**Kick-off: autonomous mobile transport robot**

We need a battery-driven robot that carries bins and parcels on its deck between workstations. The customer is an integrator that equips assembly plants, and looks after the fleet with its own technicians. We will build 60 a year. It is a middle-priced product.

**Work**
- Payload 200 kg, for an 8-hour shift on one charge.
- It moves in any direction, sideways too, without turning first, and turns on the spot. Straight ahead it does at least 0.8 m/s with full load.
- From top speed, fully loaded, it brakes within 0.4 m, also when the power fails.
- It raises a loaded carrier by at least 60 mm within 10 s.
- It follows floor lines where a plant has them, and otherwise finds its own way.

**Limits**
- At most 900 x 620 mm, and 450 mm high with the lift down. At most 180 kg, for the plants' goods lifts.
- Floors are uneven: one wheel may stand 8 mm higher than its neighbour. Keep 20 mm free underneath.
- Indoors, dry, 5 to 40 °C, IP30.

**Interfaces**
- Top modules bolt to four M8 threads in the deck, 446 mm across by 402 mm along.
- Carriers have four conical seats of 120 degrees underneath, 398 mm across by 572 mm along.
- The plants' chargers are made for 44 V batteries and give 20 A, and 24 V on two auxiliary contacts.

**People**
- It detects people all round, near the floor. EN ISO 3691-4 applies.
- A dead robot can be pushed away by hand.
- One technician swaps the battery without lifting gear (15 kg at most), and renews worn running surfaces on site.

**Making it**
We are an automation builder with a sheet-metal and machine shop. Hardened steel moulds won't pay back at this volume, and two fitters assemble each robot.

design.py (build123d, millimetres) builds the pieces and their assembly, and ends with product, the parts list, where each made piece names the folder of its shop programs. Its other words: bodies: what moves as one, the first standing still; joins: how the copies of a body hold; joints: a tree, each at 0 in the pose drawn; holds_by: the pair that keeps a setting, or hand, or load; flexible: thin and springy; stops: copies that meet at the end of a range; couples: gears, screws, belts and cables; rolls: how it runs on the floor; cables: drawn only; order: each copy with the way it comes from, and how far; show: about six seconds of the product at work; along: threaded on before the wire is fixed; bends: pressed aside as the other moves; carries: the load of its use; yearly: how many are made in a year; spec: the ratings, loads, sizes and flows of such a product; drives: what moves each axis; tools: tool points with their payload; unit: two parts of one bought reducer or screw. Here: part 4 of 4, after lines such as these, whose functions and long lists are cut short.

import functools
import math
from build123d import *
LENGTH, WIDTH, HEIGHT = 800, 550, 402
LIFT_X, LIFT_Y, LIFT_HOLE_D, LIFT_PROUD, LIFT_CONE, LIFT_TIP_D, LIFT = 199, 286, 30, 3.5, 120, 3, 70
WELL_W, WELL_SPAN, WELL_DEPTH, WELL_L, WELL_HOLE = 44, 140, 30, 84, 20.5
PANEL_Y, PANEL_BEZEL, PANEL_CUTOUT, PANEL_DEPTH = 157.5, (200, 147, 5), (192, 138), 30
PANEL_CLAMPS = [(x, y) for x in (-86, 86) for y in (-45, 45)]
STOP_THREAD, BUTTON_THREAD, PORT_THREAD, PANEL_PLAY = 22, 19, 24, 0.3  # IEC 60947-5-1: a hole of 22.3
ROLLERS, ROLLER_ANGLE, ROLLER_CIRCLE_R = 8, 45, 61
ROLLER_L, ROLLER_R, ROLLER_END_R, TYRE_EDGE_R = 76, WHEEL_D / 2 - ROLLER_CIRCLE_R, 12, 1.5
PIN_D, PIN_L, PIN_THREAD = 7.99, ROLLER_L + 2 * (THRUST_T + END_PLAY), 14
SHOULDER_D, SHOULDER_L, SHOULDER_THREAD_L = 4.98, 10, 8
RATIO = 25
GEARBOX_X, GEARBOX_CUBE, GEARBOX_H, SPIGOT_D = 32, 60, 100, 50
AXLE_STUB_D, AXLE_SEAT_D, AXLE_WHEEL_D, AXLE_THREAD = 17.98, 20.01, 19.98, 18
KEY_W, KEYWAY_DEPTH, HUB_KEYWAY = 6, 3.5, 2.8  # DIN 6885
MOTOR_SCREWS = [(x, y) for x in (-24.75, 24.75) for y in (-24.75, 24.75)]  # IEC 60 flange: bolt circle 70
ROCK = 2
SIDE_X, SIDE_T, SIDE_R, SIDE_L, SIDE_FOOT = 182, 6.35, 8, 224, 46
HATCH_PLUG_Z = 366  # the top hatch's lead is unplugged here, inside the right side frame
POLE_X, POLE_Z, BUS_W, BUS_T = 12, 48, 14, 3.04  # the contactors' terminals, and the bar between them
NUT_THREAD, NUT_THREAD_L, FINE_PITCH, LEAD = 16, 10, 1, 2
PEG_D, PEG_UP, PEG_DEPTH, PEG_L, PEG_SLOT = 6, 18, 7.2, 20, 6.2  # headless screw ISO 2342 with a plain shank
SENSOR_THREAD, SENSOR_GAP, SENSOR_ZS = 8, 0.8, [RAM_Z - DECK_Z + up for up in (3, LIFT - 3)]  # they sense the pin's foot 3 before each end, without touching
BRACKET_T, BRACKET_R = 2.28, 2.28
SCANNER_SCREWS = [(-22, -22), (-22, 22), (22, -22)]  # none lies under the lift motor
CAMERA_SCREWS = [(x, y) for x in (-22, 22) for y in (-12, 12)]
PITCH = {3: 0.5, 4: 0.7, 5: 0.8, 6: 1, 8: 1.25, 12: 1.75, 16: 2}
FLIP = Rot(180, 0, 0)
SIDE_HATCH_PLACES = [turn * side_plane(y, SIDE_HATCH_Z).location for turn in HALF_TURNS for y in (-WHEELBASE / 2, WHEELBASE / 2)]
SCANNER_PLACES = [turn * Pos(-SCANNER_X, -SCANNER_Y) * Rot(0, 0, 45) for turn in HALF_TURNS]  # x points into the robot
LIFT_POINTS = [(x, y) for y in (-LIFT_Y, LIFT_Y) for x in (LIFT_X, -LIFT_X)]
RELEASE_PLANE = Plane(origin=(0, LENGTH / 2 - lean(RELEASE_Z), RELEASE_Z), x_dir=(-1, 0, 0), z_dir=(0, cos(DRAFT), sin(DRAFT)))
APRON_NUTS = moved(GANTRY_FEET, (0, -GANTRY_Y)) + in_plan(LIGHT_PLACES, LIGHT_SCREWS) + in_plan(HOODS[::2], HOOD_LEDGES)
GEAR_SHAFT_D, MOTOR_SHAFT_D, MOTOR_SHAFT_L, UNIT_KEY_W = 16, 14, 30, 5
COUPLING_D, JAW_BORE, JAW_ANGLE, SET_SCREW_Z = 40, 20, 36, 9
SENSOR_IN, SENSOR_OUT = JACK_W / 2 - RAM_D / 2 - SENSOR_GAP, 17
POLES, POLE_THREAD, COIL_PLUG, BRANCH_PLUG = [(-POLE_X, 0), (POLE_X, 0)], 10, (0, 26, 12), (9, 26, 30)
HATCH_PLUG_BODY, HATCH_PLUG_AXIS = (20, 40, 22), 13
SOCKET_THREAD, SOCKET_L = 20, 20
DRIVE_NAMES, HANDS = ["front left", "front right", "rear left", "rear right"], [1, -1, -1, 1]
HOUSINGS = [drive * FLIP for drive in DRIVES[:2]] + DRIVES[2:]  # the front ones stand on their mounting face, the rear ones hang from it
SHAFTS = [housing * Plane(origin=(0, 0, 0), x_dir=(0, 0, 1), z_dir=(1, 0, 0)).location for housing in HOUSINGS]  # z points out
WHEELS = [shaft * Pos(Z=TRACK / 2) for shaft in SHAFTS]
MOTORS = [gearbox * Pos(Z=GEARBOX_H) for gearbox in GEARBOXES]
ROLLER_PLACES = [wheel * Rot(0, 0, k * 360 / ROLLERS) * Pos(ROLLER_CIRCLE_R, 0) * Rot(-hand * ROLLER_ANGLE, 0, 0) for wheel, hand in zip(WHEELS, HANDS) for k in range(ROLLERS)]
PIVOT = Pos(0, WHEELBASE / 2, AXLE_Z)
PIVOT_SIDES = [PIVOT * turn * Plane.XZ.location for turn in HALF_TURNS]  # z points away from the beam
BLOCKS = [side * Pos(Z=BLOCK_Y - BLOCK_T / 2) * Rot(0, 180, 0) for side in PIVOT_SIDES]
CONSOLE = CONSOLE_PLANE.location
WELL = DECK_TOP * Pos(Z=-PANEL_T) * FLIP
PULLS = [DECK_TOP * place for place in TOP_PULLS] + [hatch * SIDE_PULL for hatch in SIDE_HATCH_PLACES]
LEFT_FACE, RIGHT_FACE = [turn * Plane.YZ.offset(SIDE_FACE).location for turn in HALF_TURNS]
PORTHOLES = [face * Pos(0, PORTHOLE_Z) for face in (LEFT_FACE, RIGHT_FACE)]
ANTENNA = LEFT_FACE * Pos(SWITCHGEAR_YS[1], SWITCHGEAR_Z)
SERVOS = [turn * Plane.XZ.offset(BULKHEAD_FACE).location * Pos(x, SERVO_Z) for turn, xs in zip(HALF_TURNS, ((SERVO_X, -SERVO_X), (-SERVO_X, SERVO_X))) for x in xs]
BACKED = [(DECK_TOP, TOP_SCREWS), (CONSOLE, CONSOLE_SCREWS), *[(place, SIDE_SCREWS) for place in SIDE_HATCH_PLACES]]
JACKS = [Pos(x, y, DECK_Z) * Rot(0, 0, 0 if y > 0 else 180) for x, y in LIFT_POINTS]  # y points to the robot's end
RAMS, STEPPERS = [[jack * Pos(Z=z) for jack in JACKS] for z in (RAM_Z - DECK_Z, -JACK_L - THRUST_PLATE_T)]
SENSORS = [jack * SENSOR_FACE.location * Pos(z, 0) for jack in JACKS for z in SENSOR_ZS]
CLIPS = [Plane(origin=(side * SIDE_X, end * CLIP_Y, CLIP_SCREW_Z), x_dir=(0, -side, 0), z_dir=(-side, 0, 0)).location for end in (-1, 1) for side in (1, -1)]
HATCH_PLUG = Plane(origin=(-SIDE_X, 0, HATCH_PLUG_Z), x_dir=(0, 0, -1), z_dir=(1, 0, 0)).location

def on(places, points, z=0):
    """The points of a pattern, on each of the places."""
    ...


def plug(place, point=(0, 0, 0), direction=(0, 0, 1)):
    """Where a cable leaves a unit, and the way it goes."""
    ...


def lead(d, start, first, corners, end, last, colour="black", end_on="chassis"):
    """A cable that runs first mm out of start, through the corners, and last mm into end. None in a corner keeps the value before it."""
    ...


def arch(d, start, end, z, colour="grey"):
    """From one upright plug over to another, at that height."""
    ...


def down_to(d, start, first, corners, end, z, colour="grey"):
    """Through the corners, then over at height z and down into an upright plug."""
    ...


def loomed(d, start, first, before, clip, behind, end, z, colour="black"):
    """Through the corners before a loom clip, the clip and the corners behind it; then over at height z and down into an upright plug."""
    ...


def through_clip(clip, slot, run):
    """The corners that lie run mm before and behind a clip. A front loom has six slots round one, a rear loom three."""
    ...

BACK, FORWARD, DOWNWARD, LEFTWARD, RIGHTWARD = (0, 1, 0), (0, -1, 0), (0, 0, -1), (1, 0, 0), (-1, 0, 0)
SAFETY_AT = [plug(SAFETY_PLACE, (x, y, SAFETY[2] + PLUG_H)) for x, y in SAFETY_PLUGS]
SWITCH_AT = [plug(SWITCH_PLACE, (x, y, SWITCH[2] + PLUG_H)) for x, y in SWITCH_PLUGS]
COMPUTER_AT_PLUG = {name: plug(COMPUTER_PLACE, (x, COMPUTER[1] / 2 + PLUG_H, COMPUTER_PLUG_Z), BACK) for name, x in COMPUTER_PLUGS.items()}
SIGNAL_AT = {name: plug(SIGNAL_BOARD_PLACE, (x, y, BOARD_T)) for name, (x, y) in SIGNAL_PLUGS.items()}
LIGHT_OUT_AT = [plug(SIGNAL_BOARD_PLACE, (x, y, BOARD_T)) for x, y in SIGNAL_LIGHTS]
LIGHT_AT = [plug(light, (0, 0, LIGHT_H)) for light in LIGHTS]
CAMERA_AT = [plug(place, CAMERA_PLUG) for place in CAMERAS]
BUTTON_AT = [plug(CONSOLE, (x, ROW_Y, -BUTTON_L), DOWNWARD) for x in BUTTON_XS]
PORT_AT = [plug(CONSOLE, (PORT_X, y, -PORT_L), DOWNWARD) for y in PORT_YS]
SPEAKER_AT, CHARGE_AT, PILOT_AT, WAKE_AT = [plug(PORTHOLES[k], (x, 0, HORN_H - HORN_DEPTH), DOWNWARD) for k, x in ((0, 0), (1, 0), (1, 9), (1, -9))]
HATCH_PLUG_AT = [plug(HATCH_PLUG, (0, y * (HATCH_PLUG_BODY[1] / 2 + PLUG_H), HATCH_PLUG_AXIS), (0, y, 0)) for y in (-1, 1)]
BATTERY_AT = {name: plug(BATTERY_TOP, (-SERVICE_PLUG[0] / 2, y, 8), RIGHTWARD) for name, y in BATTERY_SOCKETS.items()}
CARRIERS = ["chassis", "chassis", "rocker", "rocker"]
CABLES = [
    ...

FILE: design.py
    loomed(5, CAMERA_AT[1], 42, [(-160, 238, None)], (3, 0, 40), [], SWITCH_AT[7], 356, "green"),
    down_to(5, COMPUTER_AT_PLUG["ethernet"], 28, [], SWITCH_AT[3], 334, "green"),
    arch(5, SAFETY_AT[2], SWITCH_AT[1], 340, "green"),
    down_to(4, COMPUTER_AT_PLUG["can"], 28, [], SAFETY_AT[9], 324, "violet"),
    arch(4, SAFETY_AT[12], SIGNAL_AT["can"], 360, "violet"),
    lead(5, PORT_AT[0], 22, [(-138, -244, 240), *through_clip(1, 2, 20), (-168, -52, 310)], COMPUTER_AT_PLUG["usb"], 28),
    lead(4, COMPUTER_AT_PLUG["audio"], 28, [(None, None, 256), (None, 142, None), (210, None, None), (None, 0, 272)], SPEAKER_AT, 22),
    lead(3, COMPUTER_AT_PLUG["antenna"], 36, [(None, None, 248), (None, 142, None), (196, None, None), (None, 96, None)], plug(ANTENNA, (23, 0, 9), LEFTWARD), 72),
    # Signals
    loomed(4, BUTTON_AT[1], 57, [(118, -246, 205)], (0, 6, 33), [(-4, -125, None)], SIGNAL_AT["buttons"], 369),
    lead(4, BUTTON_AT[2], 60, [(150, -250, 200), *through_clip(0, 1, 26), (-15, -135, 348), (None, 40, None)], BATTERY_AT["button"], 18),
    lead(6, HATCH_PLUG_AT[1], 40, [(-111, 77, 362)], SIGNAL_AT["accessory"], 70),
    loomed(4, LIGHT_AT[0], 70, [(-146, -258, 170)], (1, 4, 39), [], LIGHT_OUT_AT[1], 364, "white"),
    lead(4, LIGHT_AT[1], 30, [(240, 100, None), (None, None, 266), (200, 160, None)], LIGHT_OUT_AT[3], 65, "white"),
    loomed(4, LIGHT_AT[2], 70, [(-150, 260, 170)], (3, 1, 24), [], LIGHT_OUT_AT[2], 337, "white"),
    lead(4, LIGHT_AT[3], 30, [(-255, 100, None), (None, None, 266), (-200, 130, None)], LIGHT_OUT_AT[0], 20, "white"),
    # The top hatch's service loop, 700 long, lies loose on top of the other leads
    lead(6, plug(WELL, (0, 0, WELL_DEPTH - BRACKET_T + SOCKET_L)), 20,
         [(-46, -17, None), (None, None, 381), (None, 160, None), (-100, None, None), (None, -110, None), (HATCH_PLUG_AXIS - SIDE_X, None, None), (None, -60, HATCH_PLUG_Z)], HATCH_PLUG_AT[0], 0),
]


# ---- The product ----


def copies(name, count, block=0):
    """The names of count copies: the first lot of that size, or a later one."""
    return [f"{name}-{block * count + k + 1}" for k in range(count)]


def lots(counts, block):
    return [copy for name, count in counts.items() for copy in copies(name, count, block)]


def way(place, direction=(0, 0, 1)):
    """A direction of that place, in the product's frame."""
    return [round(v, 5) for v in (place * Pos(*direction)).position - place.position]


def spot(place):
    return [round(v, 3) for v in place.position]


def put(names, place=Location(), travel=30, direction=(0, 0, 1)):
    return {"put": [names] if isinstance(names, str) else names, "from": way(place, direction), "travel": travel}


BELOW = (0, 0, -1)


def tapped(size, places, depth, pitch=None, male=False):
    return [{"male": male, "d": size, "pitch": pitch or PITCH[size], "from": spot(p), "to": spot(p * Pos(Z=-depth))} for p in places]


def discs_of(i):
    return copies("Right hand disc" if HANDS[i] > 0 else "Left hand disc", 2, HANDS[:i].count(HANDS[i]))


def roller_steps(n):
    """Roller n, from 0: the pin runs in two needle bearings; a thrust washer is pressed on each end, flush with it."""
    place, needles, washers = ROLLER_PLACES[n], copies("Needle bearing", 2, n), copies("Thrust washer", 2, n)
    return [
        {"put": [f"Roller core-{n + 1}"]}, put(f"Roller tyre-{n + 1}", place, ROLLER_L + 4),  # injection moulded over the core
        put(needles[0], place, 12), put(needles[1], place, 12, BELOW),
        put(f"Roller pin-{n + 1}", place, PIN_L + 2),
        put(washers[0], place, 4), put(washers[1], place, 4, BELOW),
    ]


def drive_steps(i):
    """The groups that make up drive i, with its wheel."""
    name, shaft, n = DRIVE_NAMES[i], SHAFTS[i], i + 1
    inner, outer, set_screws = copies("Bearing inner ring", 2, i), copies("Bearing outer ring", 2, i), copies("Coupling set screw", 2, i)
    rollers = range(i * ROLLERS, (i + 1) * ROLLERS)
    dowels, screws = copies("Hub dowel", 2, i), {k: copies("Roller screw", 2, k) for k in rollers}
    wheel = [
        {"put": [f"Hub-{n}"]}, put(dowels[0], shaft, 15, BELOW), put(dowels[1], shaft, 15),
        put(discs_of(i)[0], shaft, 25, BELOW), put(copies("Disc screw", 4, 2 * i), shaft, 18, BELOW),
        *[step for k in rollers for step in (put(f"@roller {k + 1}", ROLLER_PLACES[k], 45, (1, 0, 0)), put(screws[k][1], ROLLER_PLACES[k], 19, BELOW))],
        put(discs_of(i)[1], shaft, 30), put(copies("Disc screw", 4, 2 * i + 1), shaft, 18),
        *[put(screws[k][0], ROLLER_PLACES[k], 19) for k in rollers],
    ]
    axle = [
        {"put": [f"Axle-{n}"]},
        put([inner[0], outer[0]], shaft, 40, BELOW), put([inner[1], outer[1]], shaft, 90),
        put(f"Coupling key-{n}", shaft, 8, (1, 0, 0)),
    ]
    drive = [
        {"put": [f"Drive housing-{n}"]},
        put(f"@{name} axle", shaft, 80),
        put(f"Circlip-{n}", shaft, 60),
        put([f"Coupling axle hub-{n}", f"Coupling spider-{n}", f"Coupling gearbox hub-{n}"], shaft, 60, BELOW),
        put([f"Gearbox case-{n}", f"Gearbox output-{n}", f"Gearbox input-{n}"], shaft, 30, BELOW),
        put(copies("Gearbox screw", 4, i), shaft, 25, BELOW),
        put(set_screws, shaft, 30, (1, 0, 0)),
        put(copies("Front dowel", 2, i) if i < 2 else copies("Rear dowel", 2, i - 2), HOUSINGS[i], 15),
        put(f"Splash flap-{n}", shaft, 85), put(f"Spacer ring-{n}", shaft, 75), put(f"Wheel key-{n}", shaft, 8, (1, 0, 0)),
        put(f"@{name} wheel", shaft, 80),
        put(f"End washer-{n}", shaft, 25), put(f"Wheel screw-{n}", shaft, 40),
    ]
    return [
        *[{"group": f"roller {k + 1}", "steps": roller_steps(k)} for k in rollers],
        {"group": f"{name} wheel", "steps": wheel}, {"group": f"{name} axle", "steps": axle}, {"group": f"{name} drive", "steps": drive},
    ]


def jack_steps(i):
    n, face = i + 1, SENSORS[2 * i]
    return [
        {"group": f"jack housing {n}", "steps": [{"put": [f"Jack housing-{n}"]}, put(f"Guide bush-{n}", travel=45)]},
        {"group": f"jack {n}", "steps": [
            {"put": [f"Lift motor-{n}", f"Lead screw-{n}"]}, *[put(f"{part}-{n}", travel=110) for part in ("Thrust plate", "Thrust bearing", "Thrust collar", "Lead nut", "Lift pin")],
            put(f"@jack housing {n}", travel=175),
            put(copies("Lift motor screw", 4, i), travel=100, direction=BELOW), put(f"Guide screw-{n}", face, 30, BELOW),
            put(copies("Limit switch", 2, i), face, 20), put(copies("Switch nut", 2, i), face, 20),
        ]},
    ]


def pull_steps(k):
    return [put([f"Ring pull case-{k + 1}", f"Ring pull ring-{k + 1}"], PULLS[k], 12), put(copies("Ring pull screw", 4, k), PULLS[k], 15), put(copies("Ring pull nut", 4, k), PULLS[k], 12, BELOW)]


RAIL_MODULES = ["End clamp-1", "Safety controller-1", "Ethernet switch-1", "Terminal block-1", "End clamp-2"]
FRAME_NAMES = ["Top frame-1", "Console frame-1", *copies("Hatch frame", 4)]
CLINCHED = ["Connector well-1"] * 8 + ["Porthole bracket-1"] * 4 + ["Porthole bracket-2"] * 4 + ["Apron-1"] * len(APRON_NUTS) + ["Apron-2"] * len(APRON_NUTS)
CLINCH_NUTS = {sheet: [f"Clinch nut-{k + 1}" for k, name in enumerate(CLINCHED) if name == sheet] for sheet in CLINCHED}

# Screws on wheels, drives, rocker, frame and jacks, the lead nuts and the load posts' nuts get medium thread locker, which isn't listed
# Service: the top hatch is laid aside on its loop, or unplugged; service plug, main fuse, boards and their fuses lie under it. The battery lifts out there by its handle, after its strap and its plugs.
# A roller, with tread, bearings and washers, is changed from below with the wheel in place: two screws, and it slides out of its seats.
# The shell comes off after its six screws; frame, aprons and looms stay for all that follows. A jack slides out of its slot toward the robot's end, after four screws and its plug.
# The hood under it then rises 80, goes 24 toward that end as it rises 45 more, and leaves sideways. With its motors off, a front drive or the rocker is unscrewed from above
# and raised 78: the wheel comes off its axle over the apron, and the rest can be lifted out for its bearings and coupling.
ORDER = [
    *[step for i in range(4) for step in drive_steps(i)],
    *[{"group": f"pivot block {k + 1}", "steps": [
        {"put": [f"Pivot block-{k + 1}"]}, put(f"Pivot bush-{k + 1}", BLOCKS[k], 25), put(f"Block dowel-{k + 1}", travel=15, direction=BELOW),
    ]} for k in range(2)],
    {"group": "rocker", "steps": [
        {"put": ["Axle beam-1"]},
        *[step for k, side in enumerate(PIVOT_SIDES) for step in (put(f"Trunnion-{k + 1}", side, 10), put(copies("Trunnion screw", 4, k), side, 15))],
        put("@rear left drive", travel=150, direction=BELOW), put("@rear right drive", travel=150, direction=BELOW),
        put(copies("Rear drive screw", 8), travel=25),
        *[put(f"@pivot block {k + 1}", side, 30) for k, side in enumerate(PIVOT_SIDES)],
    ]},
    *[step for i in range(4) for step in jack_steps(i)],
    {"group": "frame", "steps": [
        {"put": ["Side frame-1"]}, put(copies("Bulkhead", 2), RIGHT_FACE, 60), put("Side frame-2", RIGHT_FACE), put("Deck frame-1"),
        put(copies("Load post", 4)), put(copies("Load post nut", 4), travel=20, direction=BELOW),
        put(copies("Grommet", 3), RIGHT_FACE, 12), put("Hatch connector-1", HATCH_PLUG), put(copies("Hatch connector screw", 2), HATCH_PLUG, 12),
        *[step for k, name in enumerate(copies("Front loom clip", 2) + copies("Rear loom clip", 2)) for step in (put(name, CLIPS[k]), put(f"Clip screw-{k + 1}", CLIPS[k]))],
        *[step for k, servo in enumerate(SERVOS) for step in (put(f"Servo drive-{k + 1}", servo), put(copies("Servo drive screw", 4, k), servo, 12))],
    ]},
    *[{"group": f"apron {k + 1}", "steps": [{"put": [f"Apron-{k + 1}"]}, put(CLINCH_NUTS[f"Apron-{k + 1}"], travel=40, direction=BELOW)]} for k in range(2)],
    *[{"group": f"camera {k + 1}", "steps": [{"put": [f"Camera bracket-{k + 1}"]}, put(f"Line camera-{k + 1}", travel=100, direction=BELOW), put(copies("Camera screw", 4, k), travel=12)]} for k in range(2)],
    {"group": "strap", "steps": [{"put": ["Battery strap-1"]}, put("Battery pad-1", travel=110, direction=BELOW)]},
    {"group": "controls", "steps": [
        {"put": ["Control tray-1"]},
        put(copies("Standoff", 8), travel=15, direction=BELOW),
        put("Computer-1", direction=BELOW), put(copies("Computer screw", 4), travel=12, direction=BELOW),
        put("Rail-1"), put(copies("Rail screw", 2), travel=12),
        *[put(name, travel=160, direction=(1, 0, 0)) for name in RAIL_MODULES],
        put(["Power board-1", "Signal board-1", "Main fuse-1", "Brake release-1"]),
        put(copies("Board screw", 8) + copies("Switchgear screw", 4, 2), travel=12),
    ]},
    *[{"group": f"shell frame {k + 1}", "steps": [{"put": [name]}, put(copies("Frame standoff", 4, k), BACKED[k][0], 10, BELOW)]} for k, name in enumerate(FRAME_NAMES)],
    {"group": "shell", "steps": [
        {"put": ["Shell-1"]}, *[put(f"@shell frame {k + 1}", place, 10, BELOW) for k, (place, _) in enumerate(BACKED)],
        put("Release button-1", RELEASE_PLANE.location, 40), put("Button nut-4", RELEASE_PLANE.location, 35, BELOW),
    ]},
    {"group": "console", "steps": [
        {"put": ["Console plate-1"]},
        put(["Touch panel-1", "Touch glass-1"], CONSOLE, 45),
        put(copies("Panel clamp", 4), CONSOLE, 35, BELOW), put(copies("Panel clamp screw", 4), CONSOLE, 12, BELOW),
        put("Stop legend ring-1", CONSOLE, 10), put(["Stop switch-1", "Stop knob-1"], CONSOLE, 50),
        put([*copies("Push button", 3), "USB port-1", "Ethernet port-1"], CONSOLE, 40),
        put(["Stop nut-1", *copies("Button nut", 3), *copies("Port nut", 2)], CONSOLE, 45, BELOW),
        put(copies("Port cap", 2), CONSOLE, 12),
    ]},
    {"group": "connector well", "steps": [{"put": ["Connector well-1"]}, put(CLINCH_NUTS["Connector well-1"], travel=35, direction=BELOW), put("Accessory socket-1", travel=55), put("Socket nut-1", travel=25, direction=BELOW)]},
    {"group": "top hatch", "steps": [
        {"put": ["Top hatch-1"]}, *pull_steps(0), *pull_steps(1),
        put("@connector well", direction=BELOW), put(copies("Cover screw", 4), travel=12), put("Connector cover-1", travel=10), put(copies("Cover screw", 4, 1), travel=12),
    ]},
    *[{"group": f"side hatch {k + 1}", "steps": [{"put": [f"Side hatch-{k + 1}"]}, *pull_steps(k + 2)]} for k in range(4)],
    *[{"group": f"porthole bracket {k + 1}", "steps": [{"put": [f"Porthole bracket-{k + 1}"]}, put(CLINCH_NUTS[f"Porthole bracket-{k + 1}"], PORTHOLES[k], 75, BELOW)]} for k in range(2)],
    {"put": ["Lower plate-1"]},
    put([*copies("Frame dowel", 2), *copies("Riser", 2), *copies("Buffer", 2), "Battery pan-1"]), put(copies("Pan screw", 4), travel=15),
    put("@front left drive", travel=60), put("@front right drive", travel=60), put("@rocker", travel=90),
    put(copies("Front drive screw", 8) + copies("Pivot block screw", 4), travel=90),
    *[put([f"Motor {part}-{k + 1}" for part in ("stator", "rotor", "brake", "encoder")], travel=40) for k in range(4)],
    put(copies("Motor screw", 16), travel=140),
    put(copies("Scanner bracket", 2)), put(copies("Scanner bracket screw", 4), travel=15),
    put("@apron 1", travel=140), put("@apron 2", travel=140), put(copies("Apron foot screw", 4), travel=12),
    put(copies("Wheel hood", 4), travel=130), put(copies("Hood screw", 8) + copies("Apron screw", 8), travel=55),
    *[put([f"Scanner {part}-{k + 1}" for part in ("body", "head", "display")], place, 100, (-1, 0, 0)) for k, place in enumerate(SCANNER_PLACES)], put(copies("Scanner screw", 6), travel=12),
    put("@camera 1", travel=40), put("@camera 2", travel=40), put(copies("Camera bracket screw", 8), travel=15),
    put("@frame", travel=300),
    *[{"put": copies("Frame screw", 3, k), "path": [[0, 0, 55], [side * 100, 0, 0]]} for k, side in enumerate((1, -1))],
    put(["Antenna-1", "Brake chopper-1"], LEFT_FACE, 60), put(copies("Switchgear screw", 2, 3) + copies("Converter screw", 4, 1), LEFT_FACE, 12),
    put(["Contactor-1", "Precharge contactor-1", "Precharge relay-1", "Converter-1"], RIGHT_FACE, 60), put(copies("Switchgear screw", 6) + copies("Converter screw", 4), RIGHT_FACE, 12),
    put(["Bus bar-1", *copies("Cable lug", 2)], RIGHT_FACE), put(copies("Terminal screw", 4), RIGHT_FACE, 12),
    put(copies("Signal light", 4)), put(copies("Light screw", 8), travel=12),
    put("@porthole bracket 1", LEFT_FACE, 60), put(copies("Porthole bracket screw", 4), LEFT_FACE, 12),
    put("@porthole bracket 2", RIGHT_FACE, 60), put(copies("Porthole bracket screw", 4, 1), RIGHT_FACE, 12),
    put("Loudspeaker-1", LEFT_FACE, 40), put(copies("Porthole screw", 4), LEFT_FACE, 12),
    put("Charging socket-1", RIGHT_FACE, 40), put(copies("Porthole screw", 4, 1), RIGHT_FACE, 12),
    *[put(f"@jack {i + 1}", jack, 80, BACK) for i, jack in enumerate(JACKS)], put(copies("Jack screw", 16), travel=25),
    put("@controls", travel=220), put(copies("Tray screw", 4), travel=14),
    put("@shell", travel=340), put(copies("Shell screw", 6), travel=12), put("Charging cap-1", RIGHT_FACE, 20),
    put("Battery-1", travel=370), put("@strap", travel=170), put(copies("Strap screw", 4), travel=20), put("Service plug-1", travel=90),
    put("@console", CONSOLE, 60), put(copies("Hatch screw", 4, 4), CONSOLE, 12),
    *[step for k, place in enumerate(SIDE_HATCH_PLACES) for step in (put(f"@side hatch {k + 1}", place, 15), put(copies("Hatch screw", 4, k), place, 12))],
    put("@top hatch", travel=60), put(copies("Top hatch screw", 4), travel=12),
]

DRIVE_CASE = {"Drive housing": 1, "Splash flap": 1, "Bearing outer ring": 2, "Circlip": 1, "Gearbox case": 1, "Gearbox screw": 4, "Motor stator": 1, "Motor brake": 1, "Motor encoder": 1, "Motor screw": 4}
WHEEL_PARTS = {
    "Axle": 1, "Bearing inner ring": 2, "Coupling key": 1, "Wheel key": 1, "Coupling gearbox hub": 1, "Coupling spider": 1, "Coupling axle hub": 1, "Coupling set screw": 2, "Gearbox output": 1,
    "Spacer ring": 1, "Hub": 1, "End washer": 1, "Wheel screw": 1, "Hub dowel": 2, "Disc screw": 8, "Roller pin": ROLLERS, "Roller screw": 2 * ROLLERS, "Thrust washer": 2 * ROLLERS,
}
LIFT_NAMES = [f"{name} lift" for name in DRIVE_NAMES]
ROLLER_NAMES = [f"{name} roller {k + 1}" for name in DRIVE_NAMES for k in range(ROLLERS)]

ORANGE, STEEL, BLACK = "#ee7418", "zinc steel", "black plastic"
GEARBOX = "right-angle planetary gearbox 60, 25:1, 40 N m, 64 at the peak, with output flange 84 x 66"
MOTOR = "brushless servomotor 60 flange, 48 V 250 W 3000 rpm, with 24 V brake 0.65 N m (6 W to lift, held at 1.5 W) and encoder"
COUPLING = "jaw coupling 40 x 50, spider 64 Shore D, 26 N m, 52 at the peak, bores 16 and 18 with keyways"
STEPPER = "stepper motor NEMA 24, 3 N m, with lead screw Tr10x2 and nut, absolute encoder and CAN driver, 20-60 V 70 W, logic and sensors on 24 V 1 W"
PACK = "lithium-ion battery 44 V 30 Ah, 80 A peak, with protection board, thermistor, fused charge relay, 24 V wake input for the charger, handle and service plug"
CONTACTOR = "DC contactor 60 V 100 A, coil 24 V 1 W with economiser, with mirror contact"
SCANNER = "safety laser scanner 270 degrees, 80 x 80 x 95, 24 V 6 W"
PANEL = "touch panel 7 inch, 24 V 4 W"
STOP = "emergency stop button 22 mm, three opening contacts, 24 V 2 A"
RING_PULL = "flush ring pull 76 x 58, stainless"


def made(name, material, finish):
    return {name: {"folder": name.lower().replace(" ", "_"), "material": material, "finish": finish}}


def unit(name, what, finish, material, grams, threads=None):
    return {name: {"bought": what, "finish": finish, "material": material, "grams": grams, **({"threads": threads} if threads else {})}}


def panel_thread(d, pitch, start, length, male=True):
    return tapped(d, [Pos(Z=start)], length, pitch, male)


STANDARD = {
    "ISO10642 M4x8": ["Top hatch screw", "Cover screw", "Hatch screw"], "ISO10642 M4x10": ["Trunnion screw"], "ISO10642 M4x12": ["Shell screw", "Ring pull screw", "Pan screw"],
    "ISO10642 M5x16": ["Disc screw"], "ISO10642 M5x20": ["Jack screw"], "ISO10511 M4": ["Ring pull nut"], "CLINCH M4": ["Clinch nut"],
    "ISO7380 M3x6": ["Board screw"], "ISO7380 M4x6": ["Rail screw"], "ISO7380 M4x10": ["Scanner screw", "Apron screw", "Apron foot screw"], "ISO7380 M8x20": ["Wheel screw"],
    "ISO7380 M4x8": [
        "Panel clamp screw", "Clip screw", "Camera screw", "Camera bracket screw", "Light screw", "Porthole bracket screw", "Porthole screw",
        "Switchgear screw", "Converter screw", "Servo drive screw", "Computer screw", "Hatch connector screw",
    ],
    "ISO4762 M4x16": ["Motor screw"], "ISO4762 M4x50": ["Hood screw"], "ISO4762 M5x12": ["Scanner bracket screw", "Tray screw"], "ISO4762 M5x16": ["Strap screw"], "ISO4762 M5x20": ["Gearbox screw", "Lift motor screw"],
    "ISO4762 M6x10": ["Terminal screw"], "ISO4762 M6x85": ["Front drive screw"],
    "ISO4762 M8x16": ["Frame screw"], "ISO4762 M8x20": ["Rear drive screw"], "ISO4762 M8x70": ["Pivot block screw"],
    "ISO4026 M5x8": ["Coupling set screw"], "ISO4035 M16": ["Load post nut"],
    "ISO2338 4x14": ["Hub dowel"], "ISO2338 6x16": ["Rear dowel"], "ISO2338 6x20": ["Frame dowel", "Block dowel"], "ISO2338 6x30": ["Front dowel"],
    "STANDOFF M3x12": ["Standoff"], "STANDOFF M4x5": ["Frame standoff"], "FOOT 20x3.5": ["Buffer"],
    "BEARING 6204": ["Bearing inner ring", "Bearing outer ring"],
}

product = {
    "name": "Autonomous transport robot",
    "yearly": 60,
    "pieces": {
        **made("Shell", "ABS", f"{ORANGE} plastic"),
        **{k: v for name in ("Lower plate", "Top hatch", "Connector cover", "Side hatch", "Console plate") for k, v in made(name, "mild steel S235", f"{ORANGE} paint").items()},
        **{k: v for name in ("Deck frame", "Side frame", "Bulkhead", "Axle beam", "Scanner bracket", "Camera bracket", "Porthole bracket", "Apron") for k, v in made(name, "mild steel S235", "black paint").items()},
        **{k: v for name in ("Connector well", "Battery pan", "Battery strap", "Riser", "Pivot block") for k, v in made(name, "mild steel S235", STEEL).items()},
        **{k: v for name in ("Right hand disc", "Left hand disc") for k, v in made(name, "structural steel S355", STEEL).items()},
        **{k: v for name in ("Drive housing", "Jack housing", "Hub", "Roller core") for k, v in made(name, "aluminium 6061-T6", "aluminium").items()},
        **{k: v for name in ("Spacer ring", "End washer") for k, v in made(name, "free-cutting steel 11SMnPb30", STEEL).items()},
        **made("Axle", "steel C45", "blackened steel"),
        **made("Lift pin", "steel C45", "blackened steel"),
        **made("Trunnion", "steel C45", "blackened steel"),
        **made("Roller pin", "case-hardening steel 16MnCr5", "steel"),
        **made("Roller tyre", "TPU", "#e0c040 plastic"),
        **made("Load post", "stainless steel 303", "stainless steel"),
        **made("Battery pad", "foam", "black rubber"),
        **made("Splash flap", "rubber", "black rubber"),
        **{k: v for name in ("Control tray", "Top frame", "Console frame", "Hatch frame") for k, v in made(name, "aluminium 5052-H32", "aluminium").items()},
        **made("Wheel hood", "ABS", BLACK),
        **made("Thrust plate", "mild steel S235", STEEL),
        **made("Bus bar", "copper", "tin"),
        **made("Power board", "FR4", "green plastic"),
        **made("Signal board", "FR4", "green plastic"),
        **{name: {"bought": size, **({"finish": "stainless steel"} if size.startswith("ISO10642 M4") else {})} for size, names in STANDARD.items() for name in names},
        **unit("Needle bearing", "drawn-cup needle bearing HK 0812-2RS, 8 x 12 x 12, sealed on both sides and greased for life", "steel", "steel", 3),
        **unit("Thrust washer", "thrust washer of oiled sintered bronze 8 x 16 x 1.5", "bronze", "bronze", 1.6),
        **unit("Roller screw", "hexagon socket shoulder screw like ISO 7379, shoulder 5 f9 x 10, M4, 12.9", "blackened steel", "steel", 4, panel_thread(4, PITCH[4], -SHOULDER_L, SHOULDER_THREAD_L)),
        **unit("Coupling key", "parallel key DIN 6885 A 6x6x16", "steel", "steel", 4),
        **unit("Wheel key", "parallel key DIN 6885 A 6x6x32", "steel", "steel", 9),
        "Circlip": {"bought": "circlip for bores DIN 472 47 x 1.75", "finish": "blackened steel", "material": "spring steel", "grams": 7, "flexible": True},
        **unit("Pivot bush", "flanged bronze and PTFE bush 20 x 23 x 21.5", "bronze", "bronze", 22),
        **unit("Coupling gearbox hub", COUPLING, "steel", "steel", 165, tapped(5, [Pos(COUPLING_D / 2, 0, SET_SCREW_Z) * Rot(0, 90, 0)], (COUPLING_D - GEAR_SHAFT_D) / 2 - 2.3)),
        **unit("Coupling axle hub", COUPLING, "steel", "steel", 160, tapped(5, [Pos(COUPLING_D / 2, 0, SET_SCREW_Z) * Rot(0, 90, 0)], (COUPLING_D - round(AXLE_STUB_D)) / 2 - HUB_KEYWAY)),
        **unit("Coupling spider", COUPLING, "green plastic", "TPU", 10),

        **unit("Gearbox case", GEARBOX, "dark grey paint", "steel", 1900, tapped(4, on([Location()], MOTOR_SCREWS, GEARBOX_H), 12)),
        **unit("Gearbox output", GEARBOX, "steel", "steel", 320),
        **unit("Gearbox input", GEARBOX, "steel", "steel", 200),
        **unit("Motor stator", MOTOR, "black paint", "aluminium", 800),
        **unit("Motor rotor", MOTOR, "steel", "steel", 380),
        **unit("Motor brake", MOTOR, "steel", "steel", 420),
        **unit("Motor encoder", MOTOR, BLACK, "PA6", 110),
        **unit("Lift motor", STEPPER, "black paint", "steel", 1000),
        **unit("Lead screw", STEPPER, "stainless steel", "stainless steel", 360),
        **unit("Lead nut", STEPPER, "bronze", "bronze", 23, panel_thread(NUT_THREAD, FINE_PITCH, NUT_THREAD_L - FINE_PITCH, NUT_THREAD_L - FINE_PITCH)),
        **unit("Thrust bearing", "needle thrust bearing AXK 1024 with two AS washers, 10 x 24 x 4, 9 kN", "steel", "steel", 9),
        **unit("Thrust collar", "threaded clamp collar Tr10x2, 24 x 8, with its screw", "blackened steel", "steel", 22),
        **unit("Guide screw", "slotted headless screw with shank ISO 2342 M6x20", "blackened steel", "steel", 4, tapped(PEG_D, [Pos(Z=PEG_DEPTH)], PEG_DEPTH, male=True)),
        **unit("Guide bush", "sintered bronze bush 28 x 33 x 36", "bronze", "bronze", 60),
        **unit("Limit switch", "inductive proximity switch M8x1, range 1.5 mm, 10-30 V", "chrome", "brass", 10, panel_thread(SENSOR_THREAD, FINE_PITCH, SENSOR_OUT - 4, SENSOR_IN + SENSOR_OUT - 4)),
        **unit("Switch nut", "panel nut M8x1", "chrome", "brass", 3, panel_thread(SENSOR_THREAD, FINE_PITCH, 4, 4, False)),
        **unit("Ring pull case", RING_PULL, "stainless steel", "stainless steel", 85),
        **unit("Ring pull ring", RING_PULL, "stainless steel", "stainless steel", 35),
        **unit("Touch panel", PANEL, "#343436 plastic", "PC", 520, tapped(4, on([FLIP], PANEL_CLAMPS, PANEL_DEPTH), 10)),
        **unit("Touch glass", PANEL, "#9a9a9c plastic", "glass", 50),
        **unit("Panel clamp", "mounting clamp for a 7 inch touch panel", STEEL, "steel", 15),
        **unit("Stop switch", STOP, "chrome", "zinc", 75, panel_thread(STOP_THREAD, 1, 0, 18)),
        **unit("Stop knob", STOP, "#b8222c plastic", "PA6", 12),
        **unit("Stop legend ring", "yellow legend ring 56 for a stop button", "#d8d020 plastic", "PVC", 3),
        **unit("Stop nut", "panel nut M22x1", "chrome", "brass", 7, panel_thread(STOP_THREAD, 1, 4, 4, False)),
        **unit("Push button", "metal push button 19 mm, 24 V 2 A", "stainless steel", "stainless steel", 25, panel_thread(BUTTON_THREAD, 1, 0, 16)),
        **unit("Release button", "momentary metal push button 19 mm with guard collar, spring return, two poles, 24 V 2 A", "stainless steel", "stainless steel", 30, panel_thread(BUTTON_THREAD, 1, 0, 16)),
        **unit("Button nut", "panel nut M19x1", "chrome", "brass", 4, panel_thread(BUTTON_THREAD, 1, 3, 3, False)),
        **unit("USB port", "panel socket USB A, M24", BLACK, "PA6", 18, panel_thread(PORT_THREAD, 1, 0, 16)),
        **unit("Ethernet port", "panel socket RJ45, M24", BLACK, "PA6", 18, panel_thread(PORT_THREAD, 1, 0, 16)),
        **unit("Port nut", "ring nut M24x1", BLACK, "PA6", 1, panel_thread(PORT_THREAD, 1, 4, 4, False)),
        **unit("Port cap", "rubber cap with strap for an M24 panel socket", "black rubber", "rubber", 4),
        **unit("Accessory socket", "panel socket M20, 8 pins, 24 V 2 A and CAN", "chrome", "brass", 35, panel_thread(SOCKET_THREAD, 1, 0, 12)),
        **unit("Hatch connector", "latching in-line connector with mounting flange and strain relief, 8 pins, 24 V 4 A", BLACK, "PA6", 35),
        **unit("Socket nut", "panel nut M20x1", "chrome", "brass", 6, panel_thread(SOCKET_THREAD, 1, 4, 4, False)),
        **unit("Scanner body", SCANNER, "#e6dc14 paint", "aluminium", 600, tapped(4, on([Location()], SCANNER_SCREWS), 9)),
        **unit("Scanner head", SCANNER, "#1c1c1e plastic", "PC", 190),
        **unit("Scanner display", SCANNER, "#606062 plastic", "PC", 10),
        **unit("Line camera", "line-tracking camera with pulsed ring light, PoE 3 W", "black paint", "aluminium", 280, tapped(4, on([Location()], CAMERA_SCREWS), 9)),
        **unit("Signal light", "LED signal light 24 V 2 W", "white plastic", "PC", 12),
        **unit("Loudspeaker", "loudspeaker 8 ohm 10 W with grille", "#38383a paint", "steel", 260),
        **unit("Charging socket", "charging socket 60 V 32 A with flange, touch-proof, with two pilot and two auxiliary contacts", BLACK, "PA6", 130),
        **unit("Charging cap", "rubber cap for the charging socket", "black rubber", "rubber", 12),
        **unit("Battery", PACK, "#28406a paint", "aluminium", 12000),
        **unit("Service plug", PACK, f"{ORANGE} plastic", "PA6", 90),
        **unit("Main fuse", "main fuse 58 V 50 A in its holder, with a fused 10 A tap", BLACK, "PA6", 90),
        **{k: v for name in ("Contactor", "Precharge contactor") for k, v in unit(name, CONTACTOR, BLACK, "PA6", 250, tapped(6, on([Location()], POLES, POLE_Z), POLE_THREAD)).items()},
        **unit("Precharge relay", "precharge unit 60 V: force-guided relay, coil 24 V 0.5 W, in series with a PTC resistor 22 ohm and a 3 A fuse", "grey plastic", "PA6", 90),
        **unit("Cable lug", "insulated tubular cable lug 16 mm2, M6", "tin", "copper", 9),
        **unit("Brake release", "backup module 24 V 2 A with NiMH cells 0.8 Ah, thermistor and four fused outputs", "grey plastic", "ABS", 330),
        **unit("Converter", "synchronous DC converter 30-72 V to 24 V 240 W, 93 % efficient", "aluminium", "aluminium", 600),
        **unit("Brake chopper", "brake chopper 54 V with resistor 100 W", "aluminium", "aluminium", 600),
        **unit("Antenna", "Wi-Fi antenna 2.4 GHz", "light grey plastic", "ABS", 35),
        **unit("Servo drive", "servo drive 24-60 V 10 A, 30 A peak, CAN, safe torque off, brake output with holding-voltage reduction and release input", "#30343a paint", "aluminium", 380),
        **unit("Computer", "fanless ARM navigation computer 24 V 10 W, with Wi-Fi, CAN and audio amplifier", "dark grey paint", "aluminium", 1100),
        **unit("Rail", "mounting rail EN 60715 35 x 7.5", STEEL, "steel", 52),
        **unit("Safety controller", "safety controller 24 V 5 W with speed monitor, rail clip", "#e6c814 plastic", "PC", 380),
        **unit("Ethernet switch", "Ethernet switch 24 V 3 W, 7 ports, two with PoE, rail clip", "#4a6a8a paint", "aluminium", 260),
        **unit("Terminal block", "fused distribution block 24 V 10 A, rail clip", "grey plastic", "PA6", 110),
        **unit("End clamp", "end clamp for a 35 rail, rail clip", "grey plastic", "PA6", 8),
        **unit("Grommet", "open rubber grommet for a hole of 40 in 6 mm plate", "black rubber", "rubber", 5),
        **unit("Front loom clip", "rubber-lined P clip DIN 3016, 16 x 12", STEEL, "steel", 8),
        **unit("Rear loom clip", "rubber-lined P clip DIN 3016, 12 x 12", STEEL, "steel", 7),
    },
    "bodies": {
        "chassis": ["Lower plate-1"],
        "rocker": ["Axle beam-1", *lots({"Rear dowel": 4, "Rear drive screw": 8, "Trunnion": 2, "Trunnion screw": 8}, 0), *lots(DRIVE_CASE, 2), *lots(DRIVE_CASE, 3)],
        **{f"{name} wheel": lots(WHEEL_PARTS, i) + discs_of(i) for i, name in enumerate(DRIVE_NAMES)},
        **{f"{name} rotor": lots({"Motor rotor": 1, "Gearbox input": 1}, i) for i, name in enumerate(DRIVE_NAMES)},
        **{name: lots({"Lift pin": 1, "Lead nut": 1, "Guide screw": 1}, i) for i, name in enumerate(LIFT_NAMES)},
        **{f"{name} screw": lots({"Lead screw": 1, "Thrust collar": 1}, i) for i, name in enumerate(LIFT_NAMES)},
        **{name: lots({"Roller core": 1, "Roller tyre": 1, "Needle bearing": 2}, k) for k, name in enumerate(ROLLER_NAMES)},
    },
    "joins": [
        # MAG fillet welds
        *[[side, other, "weld"] for side in copies("Side frame", 2) for other in ("Deck frame-1", *copies("Bulkhead", 2))],
        *[[frame, "Shell-1", "glue"] for frame in FRAME_NAMES],
        *[[standoff, frame, "press"] for k, frame in enumerate(FRAME_NAMES) for standoff in copies("Frame standoff", 4, k)],
        *[[f"Splash flap-{i + 1}", f"Drive housing-{i + 1}", "glue"] for i in range(4)],
        *[[standoff, "Control tray-1", "press"] for standoff in copies("Standoff", 8)],
        *[[clinch, sheet, "press"] for sheet, nuts in CLINCH_NUTS.items() for clinch in nuts],
        *[[grommet, "Side frame-2", "snap"] for grommet in copies("Grommet", 3)],
        *[[pin, seat, "press"] for k in (1, 2) for pin, seat in ((f"Frame dowel-{k}", "Lower plate-1"), (f"Block dowel-{k}", f"Pivot block-{k}"))],
        *[[pin, f"Hub-{i + 1}", "press"] for i in range(4) for pin in copies("Hub dowel", 2, i)],
        *[[washer, f"Roller pin-{k + 1}", "press"] for k in range(4 * ROLLERS) for washer in copies("Thrust washer", 2, k)],
        *[[f"Thrust collar-{i + 1}", f"Lead screw-{i + 1}", "clamp"] for i in range(4)],
        # Bearing seats are k5; the keys are tight in P9 keyways, drawn to their nominal width
        *[[part, f"Axle-{i + 1}", "press"] for i in range(4) for part in lots({"Bearing inner ring": 2, "Coupling key": 1, "Wheel key": 1}, i)],
        *[[pin, f"Drive housing-{i + 1}", "press"] for i in range(4) for pin in (copies("Front dowel", 2, i) if i < 2 else copies("Rear dowel", 2, i - 2))],
        *[[needle, f"Roller core-{k + 1}", "press"] for k in range(4 * ROLLERS) for needle in copies("Needle bearing", 2, k)],
        *[[f"Roller tyre-{k + 1}", f"Roller core-{k + 1}", "overmould"] for k in range(4 * ROLLERS)],
        *[[f"Circlip-{i + 1}", f"Drive housing-{i + 1}", "snap"] for i in range(4)],
        *[[f"Pivot bush-{k}", f"Pivot block-{k}", "press"] for k in (1, 2)],
        *[[f"Guide bush-{i + 1}", f"Jack housing-{i + 1}", "press"] for i in range(4)],
        *[[buffer, "Lower plate-1", "glue"] for buffer in copies("Buffer", 2)],
        ["Battery pad-1", "Battery strap-1", "glue"], ["Touch glass-1", "Touch panel-1", "glue"],
        ["Port cap-1", "USB port-1", "press"], ["Port cap-2", "Ethernet port-1", "press"], ["Charging cap-1", "Charging socket-1", "press"],
        ["Service plug-1", "Battery-1", "press"],
        *[[module, "Rail-1", "clamp"] for module in RAIL_MODULES],
    ],
    "joints": [
        # Only an uneven floor swings the rocker
        {"name": "rocker", "type": "hinge", "on": "chassis", "moves": "rocker", "at": spot(PIVOT), "axis": [0, 1, 0], "range": [-ROCK, ROCK], "holds_by": "load"},
        *[{"name": f"{name} wheel", "type": "hinge", "on": CARRIERS[i], "moves": f"{name} wheel", "at": spot(WHEELS[i]), "axis": [1, 0, 0]} for i, name in enumerate(DRIVE_NAMES)],
        *[{"name": f"{name} rotor", "type": "hinge", "on": CARRIERS[i], "moves": f"{name} rotor", "at": spot(MOTORS[i]), "axis": [0, 0, 1]} for i, name in enumerate(DRIVE_NAMES)],
        *[{"name": name, "type": "slide", "on": "chassis", "moves": name, "at": spot(JACKS[i]), "axis": [0, 0, 1], "range": [0, LIFT]} for i, name in enumerate(LIFT_NAMES)],
        *[{"name": f"{name} screw", "type": "hinge", "on": "chassis", "moves": f"{name} screw", "at": spot(STEPPERS[i]), "axis": [0, 0, 1]} for i, name in enumerate(LIFT_NAMES)],
        *[{"name": name, "type": "hinge", "on": f"{DRIVE_NAMES[k // ROLLERS]} wheel", "moves": name, "at": spot(ROLLER_PLACES[k]), "axis": way(ROLLER_PLACES[k])} for k, name in enumerate(ROLLER_NAMES)],
    ],
    "stops": [
        {"joint": "rocker", "at": ROCK, "between": ["Drive housing-3", "Buffer-1"]}, {"joint": "rocker", "at": -ROCK, "between": ["Drive housing-4", "Buffer-2"]},
        *[{"joint": name, "at": end, "between": [f"Guide screw-{i + 1}", f"Jack housing-{i + 1}"]} for i, name in enumerate(LIFT_NAMES) for end in (0, LIFT)],
    ],
    "bends": [[f"Splash flap-{n}", other] for n in (3, 4) for other in (f"Wheel hood-{n}", "Lower plate-1")],
    "couples": [
        *[{"follows": f"{name} rotor", "drive": f"{name} wheel", "ratio": RATIO * (1, -1)[i % 2], "between": [f"Gearbox input-{i + 1}", f"Gearbox output-{i + 1}"], "unit": True} for i, name in enumerate(DRIVE_NAMES)],
        *[{"follows": f"{name} screw", "drive": name, "ratio": -360 / LEAD, "between": [f"Lead screw-{i + 1}", f"Lead nut-{i + 1}"], "unit": True} for i, name in enumerate(LIFT_NAMES)],
    ],
    "drives": [
        # 0.8 N m (2.0 at the peak) x 25 x 0.9; 2975 rpm / 25 is 119 rpm, or 3.5 km/h
        *[{"joint": f"{name} wheel", "by": [f"Motor stator-{i + 1}", f"Motor rotor-{i + 1}"], "rated": 18, "peak": 45, "speed": 714, "brake": True} for i, name in enumerate(DRIVE_NAMES)],
        # 1.5 N m (2.0 at the peak) at 300 rpm on a lead of 2, a quarter of it useful: two jacks alone lift the rated load. The screw locks itself
        *[{"joint": name, "by": [f"Lift motor-{i + 1}", f"Lead screw-{i + 1}"], "rated": 1180, "peak": 1570, "speed": 10} for i, name in enumerate(LIFT_NAMES)],
    ],
    "rolls": {"along": [0, -1, 0], "wheels": [[f"{name} wheel", *copies("Roller tyre", ROLLERS, i)] for i, name in enumerate(DRIVE_NAMES)]},
    "tools": [{"on": f"Lift pin-{i + 1}", "at": [x, y, HEIGHT + LIFT_PROUD], "payload_kg": 200 / 4} for i, (x, y) in enumerate(LIFT_POINTS)],
    "carries": [{"on": copies("Load post", 4), "newtons": 1962}],
    "cables": CABLES,
    "order": ORDER,
    "show": [
        {"move": {"roll": 600}, "seconds": 2}, {"light": True, "seconds": 0.3}, {"move": dict.fromkeys(LIFT_NAMES, LIFT), "seconds": 1.2},
        {"move": {"roll": 0}, "seconds": 2}, {"move": dict.fromkeys(LIFT_NAMES, 0), "seconds": 1},
    ],
    "spec": {
        "size": [LENGTH, WIDTH, HEIGHT + LIFT_PROUD], "grams": 150000, "volts": 44, "watts": 1000, "ip": 30, "run_hours": 8,
        "mates": [["Load post-1", "M8"]],
        "loads": [{"on": "Lift pin-1", "newtons": 981, "way": [0, 0, -1]}, {"joint": "front left wheel", "newton_metres": 45}],
    },
}
